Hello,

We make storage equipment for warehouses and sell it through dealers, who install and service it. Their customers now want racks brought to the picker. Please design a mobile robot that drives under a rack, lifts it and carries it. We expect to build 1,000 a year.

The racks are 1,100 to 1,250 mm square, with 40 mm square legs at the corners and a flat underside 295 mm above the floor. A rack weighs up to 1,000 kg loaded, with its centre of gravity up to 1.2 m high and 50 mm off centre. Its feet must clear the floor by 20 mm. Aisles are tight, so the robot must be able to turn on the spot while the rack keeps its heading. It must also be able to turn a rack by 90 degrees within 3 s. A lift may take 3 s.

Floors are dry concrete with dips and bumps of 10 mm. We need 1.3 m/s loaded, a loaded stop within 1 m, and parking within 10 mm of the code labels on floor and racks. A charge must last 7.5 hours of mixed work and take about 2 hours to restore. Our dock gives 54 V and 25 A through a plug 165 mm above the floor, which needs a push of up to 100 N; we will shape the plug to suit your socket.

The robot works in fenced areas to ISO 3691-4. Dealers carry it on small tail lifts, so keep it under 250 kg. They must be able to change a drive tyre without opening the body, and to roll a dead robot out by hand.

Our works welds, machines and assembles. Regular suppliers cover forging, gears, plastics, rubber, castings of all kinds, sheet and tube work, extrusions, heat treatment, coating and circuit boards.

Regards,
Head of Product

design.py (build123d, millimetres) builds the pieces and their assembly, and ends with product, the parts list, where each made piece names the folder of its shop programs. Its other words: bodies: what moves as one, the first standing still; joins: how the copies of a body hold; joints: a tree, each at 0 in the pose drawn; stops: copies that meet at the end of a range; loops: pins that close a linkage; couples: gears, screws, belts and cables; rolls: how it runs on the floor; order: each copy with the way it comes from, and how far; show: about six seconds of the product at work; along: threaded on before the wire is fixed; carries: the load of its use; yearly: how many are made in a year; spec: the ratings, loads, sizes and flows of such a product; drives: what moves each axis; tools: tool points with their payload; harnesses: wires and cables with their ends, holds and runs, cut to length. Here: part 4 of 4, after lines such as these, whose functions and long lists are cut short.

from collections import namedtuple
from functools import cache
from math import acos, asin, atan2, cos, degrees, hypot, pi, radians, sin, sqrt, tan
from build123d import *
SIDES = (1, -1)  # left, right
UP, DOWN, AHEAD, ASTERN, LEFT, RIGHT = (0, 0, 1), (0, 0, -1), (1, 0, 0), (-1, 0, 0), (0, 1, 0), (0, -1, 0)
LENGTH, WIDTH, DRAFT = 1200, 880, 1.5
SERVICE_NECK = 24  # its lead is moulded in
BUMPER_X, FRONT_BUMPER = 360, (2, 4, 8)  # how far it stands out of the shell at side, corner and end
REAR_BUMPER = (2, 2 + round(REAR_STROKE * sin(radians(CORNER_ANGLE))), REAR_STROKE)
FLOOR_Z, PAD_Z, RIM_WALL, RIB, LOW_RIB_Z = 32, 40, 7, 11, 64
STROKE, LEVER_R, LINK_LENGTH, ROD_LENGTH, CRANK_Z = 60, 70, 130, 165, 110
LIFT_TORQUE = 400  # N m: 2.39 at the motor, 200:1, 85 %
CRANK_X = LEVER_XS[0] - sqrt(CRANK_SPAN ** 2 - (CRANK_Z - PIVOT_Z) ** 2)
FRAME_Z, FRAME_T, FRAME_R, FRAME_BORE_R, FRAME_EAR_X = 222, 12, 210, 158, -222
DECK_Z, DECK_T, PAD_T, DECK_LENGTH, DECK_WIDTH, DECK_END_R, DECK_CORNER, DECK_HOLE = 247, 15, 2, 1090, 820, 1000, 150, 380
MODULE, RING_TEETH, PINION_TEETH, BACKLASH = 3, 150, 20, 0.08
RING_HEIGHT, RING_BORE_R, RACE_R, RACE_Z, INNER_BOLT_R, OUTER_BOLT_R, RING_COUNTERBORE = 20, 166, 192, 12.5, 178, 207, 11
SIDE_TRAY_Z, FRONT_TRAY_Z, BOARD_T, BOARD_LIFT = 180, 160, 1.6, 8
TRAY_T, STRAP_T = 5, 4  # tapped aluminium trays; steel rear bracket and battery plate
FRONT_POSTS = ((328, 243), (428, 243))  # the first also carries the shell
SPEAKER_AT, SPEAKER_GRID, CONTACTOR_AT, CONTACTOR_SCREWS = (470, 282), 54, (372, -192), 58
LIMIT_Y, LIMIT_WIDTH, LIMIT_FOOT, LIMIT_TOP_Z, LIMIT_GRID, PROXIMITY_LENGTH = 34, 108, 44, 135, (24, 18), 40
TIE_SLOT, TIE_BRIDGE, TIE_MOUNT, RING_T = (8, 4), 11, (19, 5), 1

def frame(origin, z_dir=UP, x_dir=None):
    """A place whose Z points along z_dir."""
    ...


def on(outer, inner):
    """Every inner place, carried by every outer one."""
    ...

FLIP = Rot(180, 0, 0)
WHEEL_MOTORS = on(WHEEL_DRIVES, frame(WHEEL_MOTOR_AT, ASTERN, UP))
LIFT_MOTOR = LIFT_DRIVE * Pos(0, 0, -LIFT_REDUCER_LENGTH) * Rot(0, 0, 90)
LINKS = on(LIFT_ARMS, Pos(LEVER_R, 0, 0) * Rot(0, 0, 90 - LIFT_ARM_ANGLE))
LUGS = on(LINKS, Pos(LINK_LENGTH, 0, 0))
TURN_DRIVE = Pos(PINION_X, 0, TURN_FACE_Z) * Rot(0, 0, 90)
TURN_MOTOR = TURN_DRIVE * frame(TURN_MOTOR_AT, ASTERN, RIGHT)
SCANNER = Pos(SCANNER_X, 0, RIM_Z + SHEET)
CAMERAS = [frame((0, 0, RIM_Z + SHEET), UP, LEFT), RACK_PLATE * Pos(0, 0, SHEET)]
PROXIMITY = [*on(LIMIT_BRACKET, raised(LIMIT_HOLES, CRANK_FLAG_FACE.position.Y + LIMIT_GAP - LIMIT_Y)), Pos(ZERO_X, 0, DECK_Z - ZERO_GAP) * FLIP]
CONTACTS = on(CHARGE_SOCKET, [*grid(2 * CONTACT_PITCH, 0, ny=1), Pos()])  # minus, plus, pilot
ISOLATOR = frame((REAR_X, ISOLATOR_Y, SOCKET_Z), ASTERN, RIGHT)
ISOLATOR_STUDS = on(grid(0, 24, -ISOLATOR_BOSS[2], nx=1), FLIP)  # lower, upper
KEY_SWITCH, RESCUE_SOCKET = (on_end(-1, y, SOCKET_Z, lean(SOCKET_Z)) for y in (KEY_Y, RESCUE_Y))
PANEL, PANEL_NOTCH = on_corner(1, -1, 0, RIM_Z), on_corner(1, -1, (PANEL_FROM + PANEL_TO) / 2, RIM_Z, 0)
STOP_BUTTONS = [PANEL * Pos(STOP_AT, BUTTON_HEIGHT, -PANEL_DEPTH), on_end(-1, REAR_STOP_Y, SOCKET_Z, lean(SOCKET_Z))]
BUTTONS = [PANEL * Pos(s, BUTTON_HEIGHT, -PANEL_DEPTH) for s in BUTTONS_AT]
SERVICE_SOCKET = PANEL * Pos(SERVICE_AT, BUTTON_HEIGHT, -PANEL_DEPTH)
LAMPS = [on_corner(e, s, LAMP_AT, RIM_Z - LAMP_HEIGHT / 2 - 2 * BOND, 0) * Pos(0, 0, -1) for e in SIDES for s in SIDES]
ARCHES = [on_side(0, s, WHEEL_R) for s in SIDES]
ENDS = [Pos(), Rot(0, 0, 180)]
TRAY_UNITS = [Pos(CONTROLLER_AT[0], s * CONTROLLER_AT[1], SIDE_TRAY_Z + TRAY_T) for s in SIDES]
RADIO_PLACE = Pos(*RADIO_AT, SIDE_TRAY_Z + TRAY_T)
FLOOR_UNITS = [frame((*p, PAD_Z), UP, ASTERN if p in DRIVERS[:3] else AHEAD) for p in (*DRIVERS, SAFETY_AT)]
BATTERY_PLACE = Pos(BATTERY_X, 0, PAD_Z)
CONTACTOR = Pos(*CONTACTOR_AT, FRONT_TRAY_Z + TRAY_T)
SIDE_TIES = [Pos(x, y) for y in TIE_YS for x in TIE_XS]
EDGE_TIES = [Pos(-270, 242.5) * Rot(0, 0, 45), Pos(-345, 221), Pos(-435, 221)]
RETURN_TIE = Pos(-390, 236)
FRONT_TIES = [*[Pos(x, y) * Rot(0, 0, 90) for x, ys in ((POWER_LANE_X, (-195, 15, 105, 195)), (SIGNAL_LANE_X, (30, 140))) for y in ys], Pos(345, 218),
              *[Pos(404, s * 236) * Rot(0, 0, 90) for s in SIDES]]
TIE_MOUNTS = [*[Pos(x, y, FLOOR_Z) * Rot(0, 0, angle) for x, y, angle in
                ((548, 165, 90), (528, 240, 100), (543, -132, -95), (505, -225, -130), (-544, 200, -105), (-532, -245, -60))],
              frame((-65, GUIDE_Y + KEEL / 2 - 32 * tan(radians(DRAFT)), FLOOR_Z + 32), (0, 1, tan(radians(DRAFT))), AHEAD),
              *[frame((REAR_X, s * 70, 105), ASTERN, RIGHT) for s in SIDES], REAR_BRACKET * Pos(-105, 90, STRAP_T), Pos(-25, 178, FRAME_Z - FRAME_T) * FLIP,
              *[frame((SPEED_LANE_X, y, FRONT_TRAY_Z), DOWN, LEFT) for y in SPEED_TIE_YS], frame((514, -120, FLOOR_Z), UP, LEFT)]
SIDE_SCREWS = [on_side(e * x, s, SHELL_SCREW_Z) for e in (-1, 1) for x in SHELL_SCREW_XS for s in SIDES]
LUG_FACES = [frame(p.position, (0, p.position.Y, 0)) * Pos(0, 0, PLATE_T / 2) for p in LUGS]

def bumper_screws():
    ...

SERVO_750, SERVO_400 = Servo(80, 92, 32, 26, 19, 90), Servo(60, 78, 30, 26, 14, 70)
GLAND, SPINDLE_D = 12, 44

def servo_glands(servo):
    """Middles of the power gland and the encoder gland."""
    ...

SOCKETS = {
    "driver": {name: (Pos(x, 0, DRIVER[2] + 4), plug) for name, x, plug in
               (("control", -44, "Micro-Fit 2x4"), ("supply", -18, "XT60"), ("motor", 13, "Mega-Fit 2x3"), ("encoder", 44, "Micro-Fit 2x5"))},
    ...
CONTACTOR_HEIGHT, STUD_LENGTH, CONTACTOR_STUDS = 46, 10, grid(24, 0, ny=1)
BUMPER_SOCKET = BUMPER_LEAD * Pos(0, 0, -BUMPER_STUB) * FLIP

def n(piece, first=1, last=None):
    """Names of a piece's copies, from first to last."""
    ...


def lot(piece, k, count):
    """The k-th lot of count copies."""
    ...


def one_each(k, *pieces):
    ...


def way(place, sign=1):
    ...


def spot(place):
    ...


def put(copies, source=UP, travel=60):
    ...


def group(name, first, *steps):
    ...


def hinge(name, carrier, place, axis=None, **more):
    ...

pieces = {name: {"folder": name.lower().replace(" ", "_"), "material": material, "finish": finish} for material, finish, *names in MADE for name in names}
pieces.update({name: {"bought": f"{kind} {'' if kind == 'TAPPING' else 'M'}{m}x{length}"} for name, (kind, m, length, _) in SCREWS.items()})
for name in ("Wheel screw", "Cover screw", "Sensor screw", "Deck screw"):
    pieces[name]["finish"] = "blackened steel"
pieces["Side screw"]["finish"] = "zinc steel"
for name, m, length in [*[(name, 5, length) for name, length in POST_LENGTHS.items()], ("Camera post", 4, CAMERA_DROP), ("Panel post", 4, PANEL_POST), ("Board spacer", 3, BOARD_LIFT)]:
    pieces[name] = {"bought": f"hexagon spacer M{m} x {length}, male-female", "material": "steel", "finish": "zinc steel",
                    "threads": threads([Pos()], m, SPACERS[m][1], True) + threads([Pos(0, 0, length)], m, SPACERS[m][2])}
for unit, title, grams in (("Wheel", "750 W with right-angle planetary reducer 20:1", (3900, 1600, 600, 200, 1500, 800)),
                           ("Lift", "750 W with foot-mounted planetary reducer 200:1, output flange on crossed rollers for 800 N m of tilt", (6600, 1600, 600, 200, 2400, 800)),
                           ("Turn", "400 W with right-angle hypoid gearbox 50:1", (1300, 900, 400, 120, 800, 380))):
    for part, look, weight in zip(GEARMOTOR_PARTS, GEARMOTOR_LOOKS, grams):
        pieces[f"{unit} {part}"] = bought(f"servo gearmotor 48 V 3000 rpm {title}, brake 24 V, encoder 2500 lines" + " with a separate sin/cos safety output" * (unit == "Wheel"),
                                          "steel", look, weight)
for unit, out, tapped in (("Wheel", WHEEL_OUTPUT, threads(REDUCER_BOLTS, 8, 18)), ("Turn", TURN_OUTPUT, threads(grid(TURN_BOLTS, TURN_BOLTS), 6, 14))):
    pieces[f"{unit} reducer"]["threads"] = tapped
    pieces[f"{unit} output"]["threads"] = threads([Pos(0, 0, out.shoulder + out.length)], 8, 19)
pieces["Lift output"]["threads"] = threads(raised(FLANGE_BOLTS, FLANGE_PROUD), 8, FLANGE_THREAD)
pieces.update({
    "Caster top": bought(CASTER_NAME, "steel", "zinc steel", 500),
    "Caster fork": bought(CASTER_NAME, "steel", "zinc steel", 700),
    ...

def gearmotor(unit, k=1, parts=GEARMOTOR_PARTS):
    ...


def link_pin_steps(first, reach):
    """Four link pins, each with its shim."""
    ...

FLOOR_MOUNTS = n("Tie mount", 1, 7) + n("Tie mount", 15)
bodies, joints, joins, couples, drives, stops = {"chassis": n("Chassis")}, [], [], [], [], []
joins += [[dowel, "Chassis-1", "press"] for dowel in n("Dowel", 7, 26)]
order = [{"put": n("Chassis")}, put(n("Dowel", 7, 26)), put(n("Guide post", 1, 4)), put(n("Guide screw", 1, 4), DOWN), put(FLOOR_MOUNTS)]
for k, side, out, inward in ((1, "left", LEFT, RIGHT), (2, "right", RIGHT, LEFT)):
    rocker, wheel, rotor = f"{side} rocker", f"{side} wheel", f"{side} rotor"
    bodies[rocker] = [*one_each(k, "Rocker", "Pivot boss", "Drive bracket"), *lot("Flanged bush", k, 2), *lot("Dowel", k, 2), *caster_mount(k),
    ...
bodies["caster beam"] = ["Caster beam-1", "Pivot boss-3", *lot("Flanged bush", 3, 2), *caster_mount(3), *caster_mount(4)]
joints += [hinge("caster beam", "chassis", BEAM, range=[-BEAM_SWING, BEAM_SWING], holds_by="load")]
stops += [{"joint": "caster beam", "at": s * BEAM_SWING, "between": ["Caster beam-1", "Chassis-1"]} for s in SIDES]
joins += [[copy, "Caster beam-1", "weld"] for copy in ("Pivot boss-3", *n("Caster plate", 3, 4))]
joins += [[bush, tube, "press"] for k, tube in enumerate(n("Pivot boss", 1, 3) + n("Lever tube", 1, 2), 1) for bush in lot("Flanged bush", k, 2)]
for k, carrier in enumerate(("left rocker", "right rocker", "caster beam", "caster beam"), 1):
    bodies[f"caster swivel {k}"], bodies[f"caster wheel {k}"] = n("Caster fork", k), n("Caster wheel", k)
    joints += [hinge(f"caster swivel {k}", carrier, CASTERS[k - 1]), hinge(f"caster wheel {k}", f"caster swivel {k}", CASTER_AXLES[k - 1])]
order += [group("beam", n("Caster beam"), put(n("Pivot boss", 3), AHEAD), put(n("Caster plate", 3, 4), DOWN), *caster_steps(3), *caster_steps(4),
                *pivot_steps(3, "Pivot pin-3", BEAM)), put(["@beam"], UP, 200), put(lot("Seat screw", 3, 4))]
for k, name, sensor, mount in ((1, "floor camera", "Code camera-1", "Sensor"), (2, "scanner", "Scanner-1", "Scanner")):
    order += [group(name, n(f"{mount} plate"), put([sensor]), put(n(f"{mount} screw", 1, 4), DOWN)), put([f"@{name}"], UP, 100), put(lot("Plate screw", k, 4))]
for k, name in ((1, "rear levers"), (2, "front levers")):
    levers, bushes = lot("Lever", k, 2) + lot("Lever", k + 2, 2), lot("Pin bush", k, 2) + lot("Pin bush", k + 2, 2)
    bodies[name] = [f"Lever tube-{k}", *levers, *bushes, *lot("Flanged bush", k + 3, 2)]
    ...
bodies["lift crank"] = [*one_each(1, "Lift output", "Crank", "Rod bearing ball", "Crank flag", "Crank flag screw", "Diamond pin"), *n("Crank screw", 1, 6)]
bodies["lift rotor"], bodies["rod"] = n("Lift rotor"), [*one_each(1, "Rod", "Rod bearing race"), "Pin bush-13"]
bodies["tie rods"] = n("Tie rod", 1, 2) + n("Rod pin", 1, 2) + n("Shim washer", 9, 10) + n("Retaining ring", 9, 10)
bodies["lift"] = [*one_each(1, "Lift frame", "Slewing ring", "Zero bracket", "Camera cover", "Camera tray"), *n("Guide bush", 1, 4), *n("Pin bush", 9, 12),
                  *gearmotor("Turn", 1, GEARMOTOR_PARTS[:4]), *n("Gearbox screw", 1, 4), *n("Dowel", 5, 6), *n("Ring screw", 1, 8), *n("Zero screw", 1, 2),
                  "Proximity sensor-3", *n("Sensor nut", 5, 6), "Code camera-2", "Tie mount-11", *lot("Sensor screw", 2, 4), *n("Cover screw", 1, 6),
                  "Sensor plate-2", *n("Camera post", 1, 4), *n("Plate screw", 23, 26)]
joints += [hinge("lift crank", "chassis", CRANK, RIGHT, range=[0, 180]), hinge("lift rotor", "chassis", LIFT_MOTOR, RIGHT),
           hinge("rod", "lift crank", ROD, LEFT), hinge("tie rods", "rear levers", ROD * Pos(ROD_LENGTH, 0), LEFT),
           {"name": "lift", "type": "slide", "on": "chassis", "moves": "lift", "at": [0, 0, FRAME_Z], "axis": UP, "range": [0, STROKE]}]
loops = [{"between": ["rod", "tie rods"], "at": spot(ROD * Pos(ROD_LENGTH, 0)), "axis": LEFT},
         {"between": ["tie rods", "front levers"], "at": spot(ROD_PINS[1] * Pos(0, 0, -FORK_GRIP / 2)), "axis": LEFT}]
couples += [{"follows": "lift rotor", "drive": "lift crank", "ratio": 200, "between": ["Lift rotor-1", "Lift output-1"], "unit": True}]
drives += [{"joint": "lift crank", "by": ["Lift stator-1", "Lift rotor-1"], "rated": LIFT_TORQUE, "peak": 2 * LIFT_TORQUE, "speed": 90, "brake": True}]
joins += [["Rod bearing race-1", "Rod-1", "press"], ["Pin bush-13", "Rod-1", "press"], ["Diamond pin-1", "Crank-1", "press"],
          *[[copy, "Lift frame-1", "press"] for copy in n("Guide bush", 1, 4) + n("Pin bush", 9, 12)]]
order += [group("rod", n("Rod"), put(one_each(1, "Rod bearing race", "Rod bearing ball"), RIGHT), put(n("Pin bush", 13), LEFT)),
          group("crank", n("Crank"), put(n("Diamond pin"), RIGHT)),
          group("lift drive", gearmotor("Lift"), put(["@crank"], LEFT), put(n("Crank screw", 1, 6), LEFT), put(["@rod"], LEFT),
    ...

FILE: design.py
for k in range(1, 5):
    bodies[f"link {k}"] = [*lot("Lift link", k, 2), *one_each(k, "Link pin", "Shim washer", "Retaining ring"), *one_each(k + 4, "Link pin", "Shim washer", "Retaining ring")]
    joints += [hinge(f"link {k}", "rear levers" if k < 3 else "front levers", LINKS[k - 1], LEFT)]
    loops += [{"between": [f"link {k}", "lift"], "at": spot(LUGS[k - 1]), "axis": LEFT}]
order += [*link_pin_steps(1, 42), put(n("Retaining ring", 1, 4), UP, 25),
          group("lift frame", n("Lift frame"), put(n("Guide bush", 1, 4) + n("Tie mount", 11), DOWN), *[put(n("Pin bush", k), way(face), 120) for k, face in enumerate(LUG_FACES, 9)],
                put(gearmotor("Turn"), DOWN), put(n("Gearbox screw", 1, 4)), put(n("Pinion")), put(n("Pinion washer")), put(n("Shaft screw")),
                put(n("Zero bracket")), put(n("Zero screw", 1, 2)), put(n("Proximity sensor", 3)), put(n("Sensor nut", 5), DOWN), put(n("Sensor nut", 6))),
          put(["@lift frame"], UP, 150), *link_pin_steps(5, 44), put(n("Retaining ring", 5, 8), DOWN, 25)]

# Turntable
bodies["turntable"] = [*one_each(1, "Slewing gear", "Deck", "Grip pad", "Zero flag"), *n("Deck screw", 1, 16), *n("Flag screw", 1, 2)]
bodies["pinion"], bodies["turn rotor"] = ["Turn output-1", "Pinion-1", "Pinion washer-1", "Shaft screw-1"], n("Turn rotor")
joints += [hinge("turntable", "lift", Pos(0, 0, FRAME_Z + RING_HEIGHT / 2)), hinge("pinion", "lift", TURN_DRIVE), hinge("turn rotor", "lift", TURN_MOTOR)]
couples += [{"follows": "pinion", "drive": "turntable", "ratio": -RING_TEETH / PINION_TEETH, "between": ["Pinion-1", "Slewing gear-1"]},
            {"follows": "turn rotor", "drive": "pinion", "ratio": 50, "between": ["Turn rotor-1", "Turn output-1"], "unit": True}]
drives += [{"joint": "turntable", "by": ["Turn stator-1", "Turn rotor-1"], "rated": 350, "peak": 700, "speed": 45, "brake": True}]
joins += [[dowel, "Slewing ring-1", "press"] for dowel in n("Dowel", 5, 6)]
order += [group("slewing bearing", ["Slewing ring-1", "Slewing gear-1"], put(n("Dowel", 5, 6), DOWN)), put(["@slewing bearing"]), put(n("Ring screw", 1, 8)),
          group("rack camera", n("Sensor plate", 2), put(n("Code camera", 2), DOWN), put(lot("Sensor screw", 2, 4))),
          group("camera cover", n("Camera tray"), put(n("Camera post", 1, 4), DOWN), put(["@rack camera"], DOWN), put(n("Plate screw", 23, 26), DOWN),
                put(n("Camera cover")), put(n("Cover screw", 5, 6))),
          put(["@camera cover"], UP, 130), put(n("Cover screw", 1, 4))]

# Electrics
joins += [["Battery foam-1", "Battery plate-1", "glue"], ["Tie mount-11", "Lift frame-1", "glue"], *[[mount, "Front tray-1", "glue"] for mount in n("Tie mount", 12, 14)]]
joins += [[mount, "Chassis-1", "glue"] for mount in FLOOR_MOUNTS] + [[mount, "Rear bracket-1", "glue"] for mount in n("Tie mount", 8, 10)]
order += [put([*n("Servo driver", 1, 4), "Safety controller-1", "Speaker-1"], UP, 230), put(n("Plate screw", 9, 22)),
          group("rear bracket", n("Rear bracket"), put(["Charge socket-1", "Isolator-1", *n("Tie mount", 8, 9)], ASTERN), put(n("Socket screw", 1, 8), ASTERN),
                put([*n("Charge contact", 1, 2), "Pilot contact-1"], ASTERN), put(n("Contact nut", 1, 3) + n("Tie mount", 10), AHEAD)),
          put(["@rear bracket"]), put(n("Angle screw", 5, 8)), put(n("Contact nut", 4, 6), AHEAD),
          put(n("Side post", 1, 8) + n("Front post", 1, 4) + n("Battery post", 1, 3)),
          *[step for k in range(1, 5) for step in (group(f"lamp {k}", n("Lamp lens", k), put(n("Lamp board", k), way(LAMPS[k - 1], -1)),
                                                         put(lot("Lamp screw", k, 2), way(LAMPS[k - 1], -1))), put([f"@lamp {k}"], way(LAMPS[k - 1]), 40))],
          group("panel", n("Switch panel"), put(one_each(1, "Stop switch", "Stop button"), way(PANEL)), put([*n("Push button", 1, 2), "Service socket-1"], way(PANEL)),
                put(["Stop nut-1", *n("Button nut", 1, 2), "Key nut-2"], way(PANEL, -1))),
          put(n("Panel post", 1, 2), way(PANEL)), put(["@panel"], way(PANEL)), put(n("Panel screw", 1, 2), way(PANEL)),
          put(n("Side tray", 1, 2)), group("front tray", n("Front tray"), put(n("Tie mount", 12, 14), DOWN)), put(["@front tray"]),
          put(n("Tray screw", 1, 4) + n("Shell post", 1, 6) + n("Nose post", 1, 2) + n("Board spacer", 1, 12)),
          put(one_each(1, "Controller", "Converter", "Radio", "Contactor")), put(n("Unit screw", 1, 12)),
          put(["Power board-1", "IO board-1"]), put(n("Board screw", 1, 12) + n("Stud nut", 1, 2)), put(n("Isolator nut", 1, 2), AHEAD),
          put(n("Battery"), UP, 220), group("battery plate", n("Battery plate"), put(n("Battery foam"), DOWN)), put(["@battery plate"]), put(n("Tray screw", 5, 7))]

# Arches, bumpers, shells and deck
joins += [[lens, "Chassis-1", "glue"] for lens in n("Lamp lens", 1, 4)] + [["Slot liner-1", "Front shell-1", "glue"], ["Grip pad-1", "Deck-1", "glue"]]
BUMPERS = ["Front bumper-1", "Rear bumper-1"]
for k, out in ((1, AHEAD), (2, ASTERN)):
    joins += [[BUMPERS[k - 1], f"Bumper channel-{k}", "press"]]
    order += [put(n("Wheel arch", k), way(ARCHES[k - 1])), put(lot("Arch screw", k, 2), way(ARCHES[k - 1])), put(n("Bumper channel", k), out, 320),
              *[put([screw], way(place)) for screw, place in zip(lot("Bumper screw", k, 7), on(ENDS[k - 1], bumper_screws()))], put([BUMPERS[k - 1]], out, 320)]
order += [group("front shell", n("Front shell"), put(n("Slot liner"), DOWN, 130)), {"put": ["@front shell"], "path": [[3, 0, 0], [0, 0, 220]]},
          group("rear shell", n("Rear shell"), put(one_each(2, "Stop switch", "Stop button"), way(STOP_BUTTONS[1])), put(n("Stop nut", 2), way(STOP_BUTTONS[1], -1)),
                put(n("Key switch"), way(KEY_SWITCH)), put(n("Key nut"), way(KEY_SWITCH, -1)),
                put(n("Rescue socket"), way(RESCUE_SOCKET)), put(n("Rescue nut"), way(RESCUE_SOCKET, -1))),
          {"put": ["@rear shell"], "path": [[-8, 0, 0], [0, 0, 220]]},
          *[put([screw], way(place)) for screw, place in zip(n("Side screw", 1, 8), SIDE_SCREWS)], put(n("Top screw", 1, 8)),
          group("deck", n("Deck"), put(n("Zero flag"), DOWN), put(n("Flag screw", 1, 2), DOWN)), put(["@deck"]), put(n("Deck screw", 1, 16)), put(n("Grip pad"))]


# ---------------------------------------------------------------- wiring
# Rails
#   +48V    battery, 48 V 40 A, 90 A for the last moment of a loaded start: through the isolator in the tail to main fuse F1 of 60 A on the power board ("Battery")
#   DRIVE   +48V through the contactor, precharged through R1 while the safety controller's 24 V output PRE pulls K1 in: F2 to F5, 30 A a driver, turntable 15 A ("Contactor", "Left supply", "Right supply")
#   BUS24   converter, 24 V 8 A, of which 4.5 A are drawn: F6 straight from the battery, F7 of 6.3 A behind it; IO board and controller ("Bus", "Tail")
#   EXT24   rescue socket in the tail, from a portable 24 V pack: the IO board's F3 of 5 A and diode D2 feed BUS24 with the battery flat or isolated, or F6 or F7 blown ("Tail")
#   +24V    BUS24 through the IO board's F1, 3 A: logic of drivers 1 and 4, scanner, sensors, lamps; through the power board's F8, 2 A: logic of drivers 2 and 3
#   SAFE24  BUS24 through the IO board's F2, 3 A: the safety controller, and from it STO1, STO2, the contactor's COIL and BRAKE24 for all four brakes
#   +5V     IO board, 1 A: speaker.  +3V3: IO board, 0.3 A: microcontroller, CAN, inertial unit.  PoE: controller, 48 V: cameras and radio
#   CHARGE  rear contacts, 54 V 25 A, behind the pack's own fuse and relay, which closes only while the dock holds PILOT to minus ("Charge")
# Loads
#   left and right wheel motor, brake, encoder     servo drivers 1 and 2 ("Left motor", "Left encoder", "Right motor", "Right encoder")
#   wheel encoders' sin/cos safety outputs         safety controller, which also feeds them ("Left speed", "Right speed")
#   lift and turntable motor, brake, encoder       servo drivers 3 and 4 ("Lift motor", "Turn motor")
#   drivers' CAN, HALT, safe torque off, BRAKE24   IO board J2 ("Left control"), power board J9 ("Right control")
#   lift low, lift high, turntable zero sensors    IO board J9 ("Tail")
#   key switch                                     the BMS's enable ("Tail")
#   scanner's data, service socket                 the controller's Ethernet switch ("Scanner")
# Safety controller
#   stop buttons, bumpers   chains A and B: HALT at once, and the motors brake; after 1.2 s STO, BRAKE24, COIL and PRE drop, until RESET is pressed
#   scanner                 OSSD1 and OSSD2: the same stop with the contactor left in; it drives on 2 s after the field is clear
#   SIN, COS of each wheel  speed and direction, read past drivers and CAN: the same stop above 0.2 m/s astern (the mean of both wheels), or on a lost signal
#   FIELD1, FIELD2          choose the long field; the short one, which passes between rack legs, only while both wheels read under 0.3 m/s
#   EDM                     the contactor's mirror contact: no start with a welded contactor
#   RELEASE                 second button: with the torque off, the wheel brakes open for a minute, so that the robot can be pushed
# CAN is terminated in the battery and in driver 2; its twisted pairs are listed as single wires
def chain(k):
    """The two opening contacts of the k-th device in the stop chains."""
    return [f"{channel}{k + step}" for channel in "AB" for step in (0, 1)]


BUS_RAIL, RAIL, CAN, LAMP_NETS, KEY_NETS = ["BUS24", "GND"], ["+24V", "GND"], ["CANH", "CANL"], ["+24V", "LAMP"], ["KEY1", "KEY2"]
STOP_NETS, FIELD_NETS, CONVERTER_NETS = ["STO1", "STO2", "HALT", "BRAKE24"], ["OSSD1", "OSSD2", "FIELD1", "FIELD2"], ["AUX48", "GND", "AUX24", "GND"]
CONTROL_NETS, COIL_NETS = RAIL + CAN + STOP_NETS, ["COIL", "GND", "+24V", "EDM"]
SUPPLY_NETS = [*BUS_RAIL, *RAIL, *CONVERTER_NETS, "SAFE24", "BRAKE24", "EXT24"]
# What hangs on each plug of the IO board, in the order of its pins
IO_PLUGS = {
    "J1": {"bus": [*BUS_RAIL, *CAN, *STOP_NETS, "COIL", "GND", "PRE", "EDM"]},
    "J2": {"driver 4": CONTROL_NETS},
    "J3": {"safety": ["SAFE24", "GND", "A4", "B4", *CAN, *STOP_NETS, "RELEASE", "COIL", "PRE", "EDM", *FIELD_NETS, "A0", "B0", "RESET"]},
    "J4": {"link": BUS_RAIL + CAN},
    "J5": {"field": RAIL + FIELD_NETS},
    "J6": {"stop 1": chain(0), "button 1": ["+24V", "RESET"], "button 2": ["+24V", "RELEASE"], "lamp 2": LAMP_NETS},
    "J7": {"bumper 1": chain(1), "lamp 1": LAMP_NETS, "speaker": ["SPKP", "SPKN"]},
    "J8": {"stop 2": chain(2), "bumper 2": chain(3), "lamp 3": LAMP_NETS, "lamp 4": LAMP_NETS, "bms": CAN},
    "J9": {f"sensor {k}": [*RAIL, net] for k, net in enumerate(("LOW", "HIGH", "ZERO"), 1)},
    "J10": {"rescue": ["EXT24", "GND"]},
}
SENSOR_PINS = ((1, "brown"), (3, "blue"), (4, "black"))  # M8, 3 poles, IEC 61076-2-104: plus, minus, output
COLOURS = {"+24V": "red", "GND": "black", "CANH": "yellow", "CANL": "green", "AUX48": "orange", "AUX24": "red", "LAMP": "blue", "COIL": "violet"}
UNITS = {"Safety controller-1": ("safety", FLOOR_UNITS[4]), "Controller-1": ("controller", TRAY_UNITS[0]), "Converter-1": ("converter", TRAY_UNITS[1]),
         "Radio-1": ("radio", RADIO_PLACE), "Battery-1": ("battery", BATTERY_PLACE), "Scanner-1": ("scanner", SCANNER),
         "Key switch-1": ("key", KEY_SWITCH), "Speaker-1": ("speaker", Pos(*SPEAKER_AT, PAD_Z)), "Rescue socket-1": ("rescue", RESCUE_SOCKET),
         **{f"Stop switch-{k}": ("stop", p) for k, p in enumerate(STOP_BUTTONS, 1)}, **{f"Push button-{k}": ("button", p) for k, p in enumerate(BUTTONS, 1)},
         **{f"Code camera-{k}": ("camera", p) for k, p in enumerate(CAMERAS, 1)}, **{f"Servo driver-{k}": ("driver", p) for k, p in enumerate(FLOOR_UNITS[:4], 1)}}


def across(place):
    return way(place * Rot(0, 90, 0))


def wire_end(copy, by, place, **more):
    return {"on": copy, "by": by, "at": spot(place), "out": way(place), "row": across(place), **more}


def plug(copy, socket, **more):
    unit, place = UNITS[copy]
    mouth, kind = SOCKETS[unit][socket]
    return wire_end(copy, kind, place * mouth, **more)


def on_board(board, *refs):
    return {ref: {"board": f"{board} board-1", "ref": ref, "keyed": "label and length"} for ref in refs}


def tie(copy, place, r):
    return {"tie": copy, "at": spot(place * Pos(0, 0, r)), "along": across(place)}


def side_tie(k, place, r):
    return tie(f"Side tray-{k}", Pos(place.position.X, SIDES[k - 1] * place.position.Y, SIDE_TRAY_Z + TRAY_T) * Rot(*place.orientation), r)


def lane(k, row):
    """The three ties of one lane on a side tray, from the rear."""
    return {f"t{i + 1}": side_tie(k, SIDE_TIES[3 * row + i], 6) for i in range(3)}


def front_tie(k, r):
    return tie("Front tray-1", Pos(0, 0, FRONT_TRAY_Z + TRAY_T) * FRONT_TIES[k], r)


def mount_tie(k, r):
    return tie(f"Tie mount-{k}", TIE_MOUNTS[k - 1], TIE_MOUNT[1] + r)


def fine_wires(a, b, nets, first=1, size="AWG24", amps=1):
    return [[net, f"{a}.{first + k}", f"{b}.{k + 1}", f"{size} {COLOURS.get(net, 'white')}", amps if net in SUPPLY_NETS else 0.2] for k, net in enumerate(nets)]


def io_wires(*refs):
    wires = []
    for ref in refs:
        start = len(wires)
        for end, nets in IO_PLUGS[ref].items():
            wires += fine_wires(ref, end, nets, len(wires) - start + 1, *(("AWG20", 1.6) if end == "link" else ("AWG24", {"safety": 2, "driver 4": 1.2}.get(end, 0.2))))
    return wires


def sensor_wires():
    return [[net, f"J9.{len(nets) * k + i}", f"{end}.{pin}", f"AWG24 {colour}", 0.2]
            for k, (end, nets) in enumerate(IO_PLUGS["J9"].items()) for i, (net, (pin, colour)) in enumerate(zip(nets, SENSOR_PINS), 1)]


def power_pair(net, a, b, size, amps):
    """XT and SB plugs: pin 1 is minus."""
    return [["GND", f"{a}.1", f"{b}.1", f"{size} black silicone", amps], [net, f"{a}.2", f"{b}.2", f"{size} red silicone", amps]]


def corner_ends(k):
    """The bumper and the two lamps of the k-th end."""
    return {f"bumper {k}": wire_end(BUMPERS[k - 1], "M8 4", ENDS[k - 1] * BUMPER_SOCKET, after=BUMPERS[k - 1]),
            **{f"lamp {i}": {"board": f"Lamp board-{i}", "ref": "J1"} for i in (2 * k - 1, 2 * k)}}


def sensor_end(k, **more):
    return wire_end(f"Proximity sensor-{k}", "M8 3", PROXIMITY[k - 1] * Pos(0, 0, PROXIMITY_LENGTH), keyed="label", **more)


def lan(a, b):
    return {"kind": "Cat6 flex", "d": 5, "from": a, "to": b, "amps": 0.2}


def servo_ends(unit, k, driver, servo, place, out):
    """Plugs and glands of a servo's two leads, which leave along out of the motor's frame."""
    power, signal = (place * gland * frame(Vector(out) * 9, out) for gland in servo_glands(servo))
    return ({"motor": wire_end(f"{unit} stator-{k}", "mould", power), "phases": plug(f"Servo driver-{driver}", "motor")},
            {"encoder": wire_end(f"{unit} encoder-{k}", "mould", signal), "feedback": plug(f"Servo driver-{driver}", "encoder")})


def speed_ends(k, socket, out):
    """The second lead of the k-th wheel's encoder, which goes straight to the safety controller."""
    gland = (WHEEL_MOTORS[k - 1] * ENDS[1] * servo_glands(SERVO_750)[1]).position
    return {"encoder": wire_end(f"Wheel encoder-{k}", "mould", frame(gland + Vector(out), out)), "monitor": plug("Safety controller-1", socket, keyed="label and length")}


def signal_cores(colours):
    return [[net, str(k), str(k), colour, 0.1] for k, (net, colour) in enumerate(colours.items(), 1)]


def motor_wires(mm2, amps):
    cores = [*[(net, f"{mm2} mm2 {colour}", amps) for net, colour in zip("UVW", ("red", "white", "black"))], ("BRAKE+", "1.5 mm2 brown", 0.5), ("BRAKE-", "1.5 mm2 blue", 0.5)]
    return [[net, f"phases.{k}", f"motor.{k}", f"{size} silicone", load] for k, (net, size, load) in enumerate(cores, 1)]


def braided(*via):
    return {"via": list(via), "cover": "braid"}


ENCODER_CORES = {"E5V": "red", "E0V": "black", "EA+": "green", "EA-": "yellow", "EB+": "white", "EB-": "brown", "EZ+": "grey", "EZ-": "blue"}
ENCODER_CABLE = {"kind": "8x0.14 screened robot cable", "d": 5.4, "from": "feedback", "to": "encoder", "cores": signal_cores(ENCODER_CORES)}
SPEED_CORES = {"S5V": "red", "S0V": "black", "SIN+": "green", "SIN-": "yellow", "COS+": "white", "COS-": "brown"}
SPEED_CABLE = {"kind": "6x0.14 screened robot cable", "d": 5, "from": "monitor", "to": "encoder", "cores": signal_cores(SPEED_CORES)}
LAID, LANE = "@battery plate", ["t1", 81, "t2", 81, "t3"]
harnesses = []
for k, name, s in ((1, "Left", 1), (2, "Right", -1)):
    power, signal = servo_ends("Wheel", k, k, SERVO_750, WHEEL_MOTORS[k - 1], (0, -s, 0))
    harnesses += [
        {"name": f"{name} motor", "after": LAID, "ends": power, "wires": motor_wires(2.5, 19), "runs": [braided("motor", 215, [205, s * 362, 200], "phases")]},
        {"name": f"{name} encoder", "after": LAID, "ends": signal, "cables": [ENCODER_CABLE], "runs": [["encoder", 165, [240, s * 358, 172], "feedback"]]}]

harnesses += [
    {"name": "Left speed", "after": LAID, "ends": speed_ends(1, "left", (0, 0, 9)), "cables": [SPEED_CABLE], "runs": [["encoder", 190, [258, 282, 188], "monitor"]]},
    {"name": "Right speed", "after": "@front tray", "ends": speed_ends(2, "right", (0, GLAND / 2, 0)), "cables": [SPEED_CABLE],
     "holds": {f"m{k}": mount_tie(k, 2.5) for k in (12, 13, 14)},
     "runs": [["encoder", 190, "m12", 141, "m13", 141, "m14", 260, [375, 235, 150], [450, 285, 125], "monitor"]]},
    {"name": "Lift motor", "after": LAID, "wires": motor_wires(2.5, 19), "cables": [ENCODER_CABLE],
     "ends": dict.__or__(*servo_ends("Lift", 1, 3, SERVO_750, LIFT_MOTOR, LEFT)),
     "holds": {"y": {"at": [-175, -305, 168], "along": AHEAD}, **lane(2, 1)},
     "runs": [braided("motor", 130, [-215, -240, 160], "y"), ["encoder", 87, "y"], braided("y", 150, [-115, -308, 194], *LANE), braided("t3", 250, [280, -290, 195], "phases"),
              ["t3", 215, [255, -278, 185], "feedback"]]},
    {"name": "Turn motor", "after": LAID, "wires": motor_wires(1.5, 11), "cables": [ENCODER_CABLE],
     "ends": dict.__or__(*servo_ends("Turn", 1, 4, SERVO_400, TURN_MOTOR, RIGHT)),
     "holds": {"post": tie("Nose post-1", frame((*FRONT_POSTS[0], 172), ASTERN, UP), 13)},
     "runs": [braided("motor", 220, [305, 185, 92], "post", 135, [330, 258, 210], "phases"), ["encoder", 162, [300, 213, 108], "post"], ["post", 180, [350, 248, 220], "feedback"]]},
    {"name": "Battery", "after": "Power board-1",
     "ends": {"pack": plug("Battery-1", "power", after=LAID), "converter": plug("Converter-1", "power"), **on_board("Power", "J1", "J7"),
              **{end: wire_end("Isolator-1", "ring M6", frame(spot(ISOLATOR * p), RIGHT, AHEAD)) for end, p in zip(("load", "line"), ISOLATOR_STUDS)}},
     "wires": [["GND", "pack.1", "J1.1", "AWG8 black silicone", 40], ["PACK", "pack.2", "line.1", "AWG8 red silicone", 40], ["BAT", "load.1", "J1.2", "AWG8 red silicone", 40],
               *fine_wires("J7", "converter", CONVERTER_NETS, size="AWG18", amps=5)],
     "holds": {**lane(2, 0), **{f"e{k}": side_tie(2, p, 4) for k, p in enumerate([*EDGE_TIES, RETURN_TIE])}},
     "runs": [braided("pack", 325, [-250, -200, 198], [-170, -272, 198], *LANE, 290, [215, -235, 188], [235, -150, 180], "J1"),
              braided("pack", 125, [-285, -195, 195], "e1", 91, "e2", 205, [-494, -218, 208], [-540, -190, 195], "line"),
              braided("load", 285, [-548, -205, 180], [-494, -238, 210], "e3", 128, [-316, -246, 190], "e0", 250, [-180, -290, 196], "t1"),
              braided("converter", 305, [-190, -305, 202], "t1"), braided("t3", 300, [230, -250, 205], [320, -170, 222], "J7")]},
    {"name": "Contactor", "after": "Power board-1",
     "ends": {**on_board("Power", "J2"), **{f"stud {k}": wire_end("Contactor-1", "ring M5", CONTACTOR * p * frame((0, 0, CONTACTOR_HEIGHT), LEFT, UP))
                                            for k, p in enumerate(CONTACTOR_STUDS, 1)}},
     "holds": {"y": {"at": [352, -118, 222], "along": [1, -1, 0]}},
     "wires": [[net, f"J2.{k}", f"stud {k}.1", "AWG8 red silicone", 40] for k, net in enumerate(("+48V", "DRIVE"), 1)],
     "runs": [["J2", 150, [275, -70, 200], [305, -85, 222], "y"], ["y", 70, "stud 1"], ["y", 80, "stud 2"]]},
    {"name": "Coil", "after": LAID, "ends": {**on_board("Power", "J10"), "coil": wire_end("Contactor-1", "lead", CONTACTOR * frame((0, 22, 34), LEFT, AHEAD), pitch=3)},
     "wires": fine_wires("J10", "coil", COIL_NETS), "runs": [["J10", 40, "coil"]]},
    {"name": "Charge", "after": "@rear bracket",
     "ends": {"pack": plug("Battery-1", "charge", after=LAID), "relay": plug("Battery-1", "pilot", after=LAID),
              **{end: wire_end(copy, "ring M6", frame(spot(p * Pos(0, 0, -5.2)), DOWN, AHEAD))
                 for end, copy, p in zip(("minus", "plus", "pilot"), (*n("Charge contact", 1, 2), "Pilot contact-1"), CONTACTS)}},
     "holds": {"y": {"at": [-541, -60, 120], "along": RIGHT}, "m10": mount_tie(10, 5), "fork": {"at": [-535, -215, 135], "along": RIGHT}},
     "wires": [["GND", "minus.1", "pack.1", "6 mm2 black silicone", 25], ["CHARGE", "plus.1", "pack.2", "6 mm2 red silicone", 25], ["PILOT", "pilot.1", "relay.1", "AWG20 white", 0.1]],
     "runs": [["minus", 105, "y"], ["plus", 56, "y"], ["pilot", 80, "y"], braided("y", 48, "m10", 115, "fork"), ["fork", 110, [-518, -255, 170], "pack"], ["fork", 75, [-515, -238, 145], "relay"]]},
    {"name": "Left supply", "after": LAID, "ends": {**on_board("Power", "J3", "J4"), **{f"driver {k}": plug(f"Servo driver-{k}", "supply") for k in (4, 1)}},
     "wires": power_pair("DRIVE4", "J3", "driver 4", "1.5 mm2", 10) + power_pair("DRIVE1", "J4", "driver 1", "AWG12", 18),
     "holds": {"t1": front_tie(1, 5), "t2": front_tie(2, 5), "t3": front_tie(3, 5), "y": {"at": [385, 300, 205], "along": [-1, 0.5, 0]}},
     "runs": [["J3", 110, [412, -28, 212], "t1"], ["J4", 130, [422, -50, 215], "t1"], braided("t1", 91, "t2", 91, "t3", 130, "y"), ["y", 125, [335, 300, 190], "driver 4"], ["y", 180, [310, 365, 195], "driver 1"]]},

    {"name": "Right supply", "after": LAID, "ends": {**on_board("Power", "J5", "J6"), **{f"driver {k}": plug(f"Servo driver-{k}", "supply") for k in (2, 3)}},
     "wires": power_pair("DRIVE2", "J5", "driver 2", "AWG12", 18) + power_pair("DRIVE3", "J6", "driver 3", "AWG12", 18),
     "holds": {"t1": front_tie(0, 5), "y": {"at": [405, -285, 205], "along": [-1, -1, 0]}},
     "runs": [["J5", 140, [422, -125, 215], "t1"], ["J6", 120, [412, -148, 212], "t1"], braided("t1", 110, "y"), ["y", 115, [362, -295, 190], "driver 3"], ["y", 205, [310, -370, 195], "driver 2"]]},
    {"name": "Bus", "after": LAID, "ends": {**on_board("IO", "J1"), **on_board("Power", "J8")},
     "wires": fine_wires("J1", "J8", IO_PLUGS["J1"]["bus"], size="AWG20", amps=4.2), "runs": [braided("J1", 70, "J8")]},
    {"name": "Left control", "after": LAID,
     "ends": {**on_board("IO", "J2", "J3"), "safety": plug("Safety controller-1", "loop"), **{f"driver {k}": plug(f"Servo driver-{k}", "control") for k in (4, 1)}},
     "wires": io_wires("J2", "J3") + fine_wires("driver 4", "driver 1", CONTROL_NETS, amps=0.5),
     "holds": {"t1": front_tie(7, 4), "y": {"at": [330, 312, 160], "along": ASTERN}},
     "runs": [["J2", 85, "t1"], ["J3", 105, "t1"], braided("t1", 130, [395, 300, 172], "safety"), braided("t1", 130, [385, 295, 160], "y"), braided("y", 75, "driver 4"), braided("y", 115, [305, 350, 165], "driver 1")]},
    {"name": "Right control", "after": LAID, "ends": {**on_board("Power", "J9"), **{f"driver {k}": plug(f"Servo driver-{k}", "control") for k in (3, 2)}},
     "wires": fine_wires("J9", "driver 3", CONTROL_NETS) + fine_wires("driver 3", "driver 2", CONTROL_NETS, amps=0.5), "holds": {"t1": front_tie(8, 3)},
     "runs": [braided("J9", 115, [408, -185, 195], "t1", 80, [395, -272, 165], "driver 3", 170, [350, -330, 160], "driver 2")]},
    {"name": "Radio", "after": LAID, "ends": {"switch": plug("Controller-1", "radio"), "radio": plug("Radio-1", "lan")}, "cables": [lan("switch", "radio")],
     "runs": [["switch", 75, "radio"]]},
    # Plugged and tied through the open lift frame, before the slewing bearing; the rack camera is plugged while its cover is held above the ring
    {"name": "Cameras", "after": "Retaining ring-5", "cables": [lan("floor", "camera 1"), lan("rack", "camera 2")],
     "ends": {**{port: plug("Controller-1", port, keyed="label", after="Controller-1") for port in ("floor", "rack")}, **{f"camera {k}": plug(f"Code camera-{k}", "lan") for k in (1, 2)}},
     "holds": {"frame": mount_tie(11, 2.5), "rib": mount_tie(7, 5), "y": {"at": [-235, 280, 192], "along": [-1, 0, 0.4]}},
     "runs": [["camera 2", 375, [105, 5, 175], [70, 70, 203], [-50, 125, 202], [-58, 165, 202], "frame", 320, [75, 205, 140], [0, 222, 75], "rib"], ["camera 1", 255, [20, 170, 92], [0, 215, 86], "rib"],
              {"via": ["rib", 235, [-120, 240, 95], [-175, 272, 150], "y"], "cover": "ties"}, ["y", 90, "floor"], ["y", 85, "rack"]]},
    {"name": "Nose", "after": LAID, "wires": io_wires("J5", "J6", "J7"),
     "ends": {**on_board("IO", "J5", "J6", "J7"), **corner_ends(1), "field": plug("Scanner-1", "field"), "speaker": plug("Speaker-1", "coil"),
              "stop 1": plug("Stop switch-1", "contacts"),
              **{f"button {k}": plug(f"Push button-{k}", "contacts", keyed="label") for k in (1, 2)}},
     "holds": {"f1": front_tie(4, 5), **{f"m{k}": mount_tie(k, 3) for k in range(1, 5)}, "nose": {"at": [470, -18, 152], "along": DOWN},
               "panel": {"at": [455, -262, 72], "along": [-1, -1, 1]}},
     "runs": [["J5", 85, "f1"], ["J6", 120, "f1"], ["J7", 115, "f1"], braided("f1", 70, [460, -4, 172], "nose"), ["nose", 48, "field"],
              braided("nose", 245, [492, 40, 128], [525, 110, 85], "m1", 85, "m2", 165, [500, 316, 72], [468, 326, 84], "lamp 1"), ["m1", 130, [520, 150, 70], [515, 195, 65], "bumper 1"], ["m2", 105, "speaker"],
              braided("nose", 190, [510, -60, 100], "m3", 110, "m4", 75, "panel"), ["panel", 120, "stop 1"], ["panel", 80, "button 1"], ["panel", 70, "button 2"],
              ["m4", 150, "lamp 2"]]},
    {"name": "Tail", "after": LAID, "wires": io_wires("J4", "J8") + sensor_wires() + fine_wires("bms", "key", KEY_NETS, len(CAN) + 1) + fine_wires("J10", "rescue", IO_PLUGS["J10"]["rescue"], size="AWG20", amps=4.2),
     "ends": {**on_board("IO", "J4", "J8", "J9", "J10"), **corner_ends(2), "link": plug("Controller-1", "link"), "bms": plug("Battery-1", "data"),
              "key": plug("Key switch-1", "contacts", keyed="colour and label"), "rescue": plug("Rescue socket-1", "contacts"),
              "stop 2": plug("Stop switch-2", "contacts"), "sensor 1": sensor_end(1), "sensor 2": sensor_end(2), "sensor 3": sensor_end(3, exit=LEFT)},
     "holds": {"f3": front_tie(6, 6), **lane(1, 0), "bar": side_tie(1, Pos(-180, 258), 5), **{f"e{k}": side_tie(1, p, 4) for k, p in enumerate(EDGE_TIES)},
               **{f"m{k}": mount_tie(k, 3) for k in (5, 6, 8, 9)}, "limits": {"at": [CRANK_X, 140, 125], "along": [0, 1, 0.5]}},
     "runs": [["J4", 75, "f3"], ["J8", 90, "f3"], ["J9", 65, "f3"], ["J10", 85, "f3"],
              braided("f3", 250, [260, 225, 185], *LANE[::-1], 145, [-110, 278, 192], "bar", 95, "e0"), braided("t1", 305, [-180, 320, 198], "link"),
              braided("e0", 115, "bms"), braided("e0", 145, [-290, 195, 175], "limits"), braided("limits", 80, "sensor 1"), braided("limits", 70, "sensor 2"),
              braided("e0", 260, [-280, 180, 190], [-250, 100, 170], "sensor 3"),
              braided("e0", 90, [-310, 214, 190], "e1", 95, "e2", 235, [-505, 222, 140], [-530, 245, 80], "m5", 160, "m8", 141, "m9", 210, [-558, -150, 75], [-545, -190, 40], "m6", 135, [-500, -316, 72], "lamp 4"),
              ["e2", 190, [-515, 240, 205], "stop 2"], ["e2", 170, [-500, 245, 205], "key"], ["e2", 170, [-490, 270, 205], "rescue"],
              braided("m5", 210, [-500, 316, 72], "lamp 3"), ["m6", 100, [-512, -250, 65], "bumper 2"]]},
    {"name": "Scanner", "after": LAID, "cables": [lan("switch", "scanner"), lan("port", "service")],
     "ends": {"switch": plug("Controller-1", "scanner", keyed="label"), "scanner": plug("Scanner-1", "lan"), "port": plug("Controller-1", "service", keyed="label"),
              "service": wire_end("Service socket-1", "mould", SERVICE_SOCKET * Pos(0, 0, -SERVICE_NECK) * FLIP)},
     "holds": {"f2": front_tie(5, 5), "m15": mount_tie(15, 2.5), **lane(1, 1)},
     "runs": [["scanner", 240, [500, 105, 122], [465, 70, 140], [448, 90, 170], "f2", 430, [420, 205, 190], [340, 200, 215], [230, 270, 195], *LANE[::-1], 290, [-180, 300, 205], "switch"],
              ["service", 198, "m15", 335, [492, -35, 90], [486, 30, 140], [460, 80, 175], "f2"], ["t1", 290, [-180, 318, 208], "port"]]},
]

product = {
    "name": "Shelf-lifting warehouse robot, 1,000 kg",
    "yearly": 1000,
    "pieces": pieces, "bodies": bodies, "joins": joins, "joints": joints, "loops": loops, "couples": couples, "stops": stops,
    "drives": drives, "order": order, "harnesses": harnesses,
    "rolls": {"along": AHEAD, "wheels": [["left wheel", "Tyre-1"], ["right wheel", "Tyre-2"], *[[f"caster wheel {k}", f"Caster wheel-{k}"] for k in range(1, 5)]]},
    "tools": [{"on": "Deck-1", "at": [0, 0, DECK_Z + DECK_T + PAD_T], "payload_kg": 1000}],
    "carries": [{"on": ["Deck-1"], "newtons": 9810}],
    "spec": {"grams": 200000, "volts": 48, "run_hours": 7.5,
             "size": [LENGTH + FRONT_BUMPER[2] + REAR_BUMPER[2], WIDTH + 2 * REAR_BUMPER[0], DECK_Z + DECK_T + PAD_T],
             "work": [{"drive": "lift crank", "by": "motor", "out": "lift", "travel": STROKE, "newtons": 9810, "rated": 1000 * LIFT_TORQUE}]},
    "show": [{"light": True, "seconds": 0.3}, {"move": {"roll": 600}, "seconds": 1.5}, {"move": {"lift crank": 180}, "seconds": 2}, {"move": {"turntable": 90}, "seconds": 2},
             {"move": {"roll": 0}, "seconds": 1.5}, {"move": {"turntable": 0, "lift crank": 0}, "seconds": 2}],
}
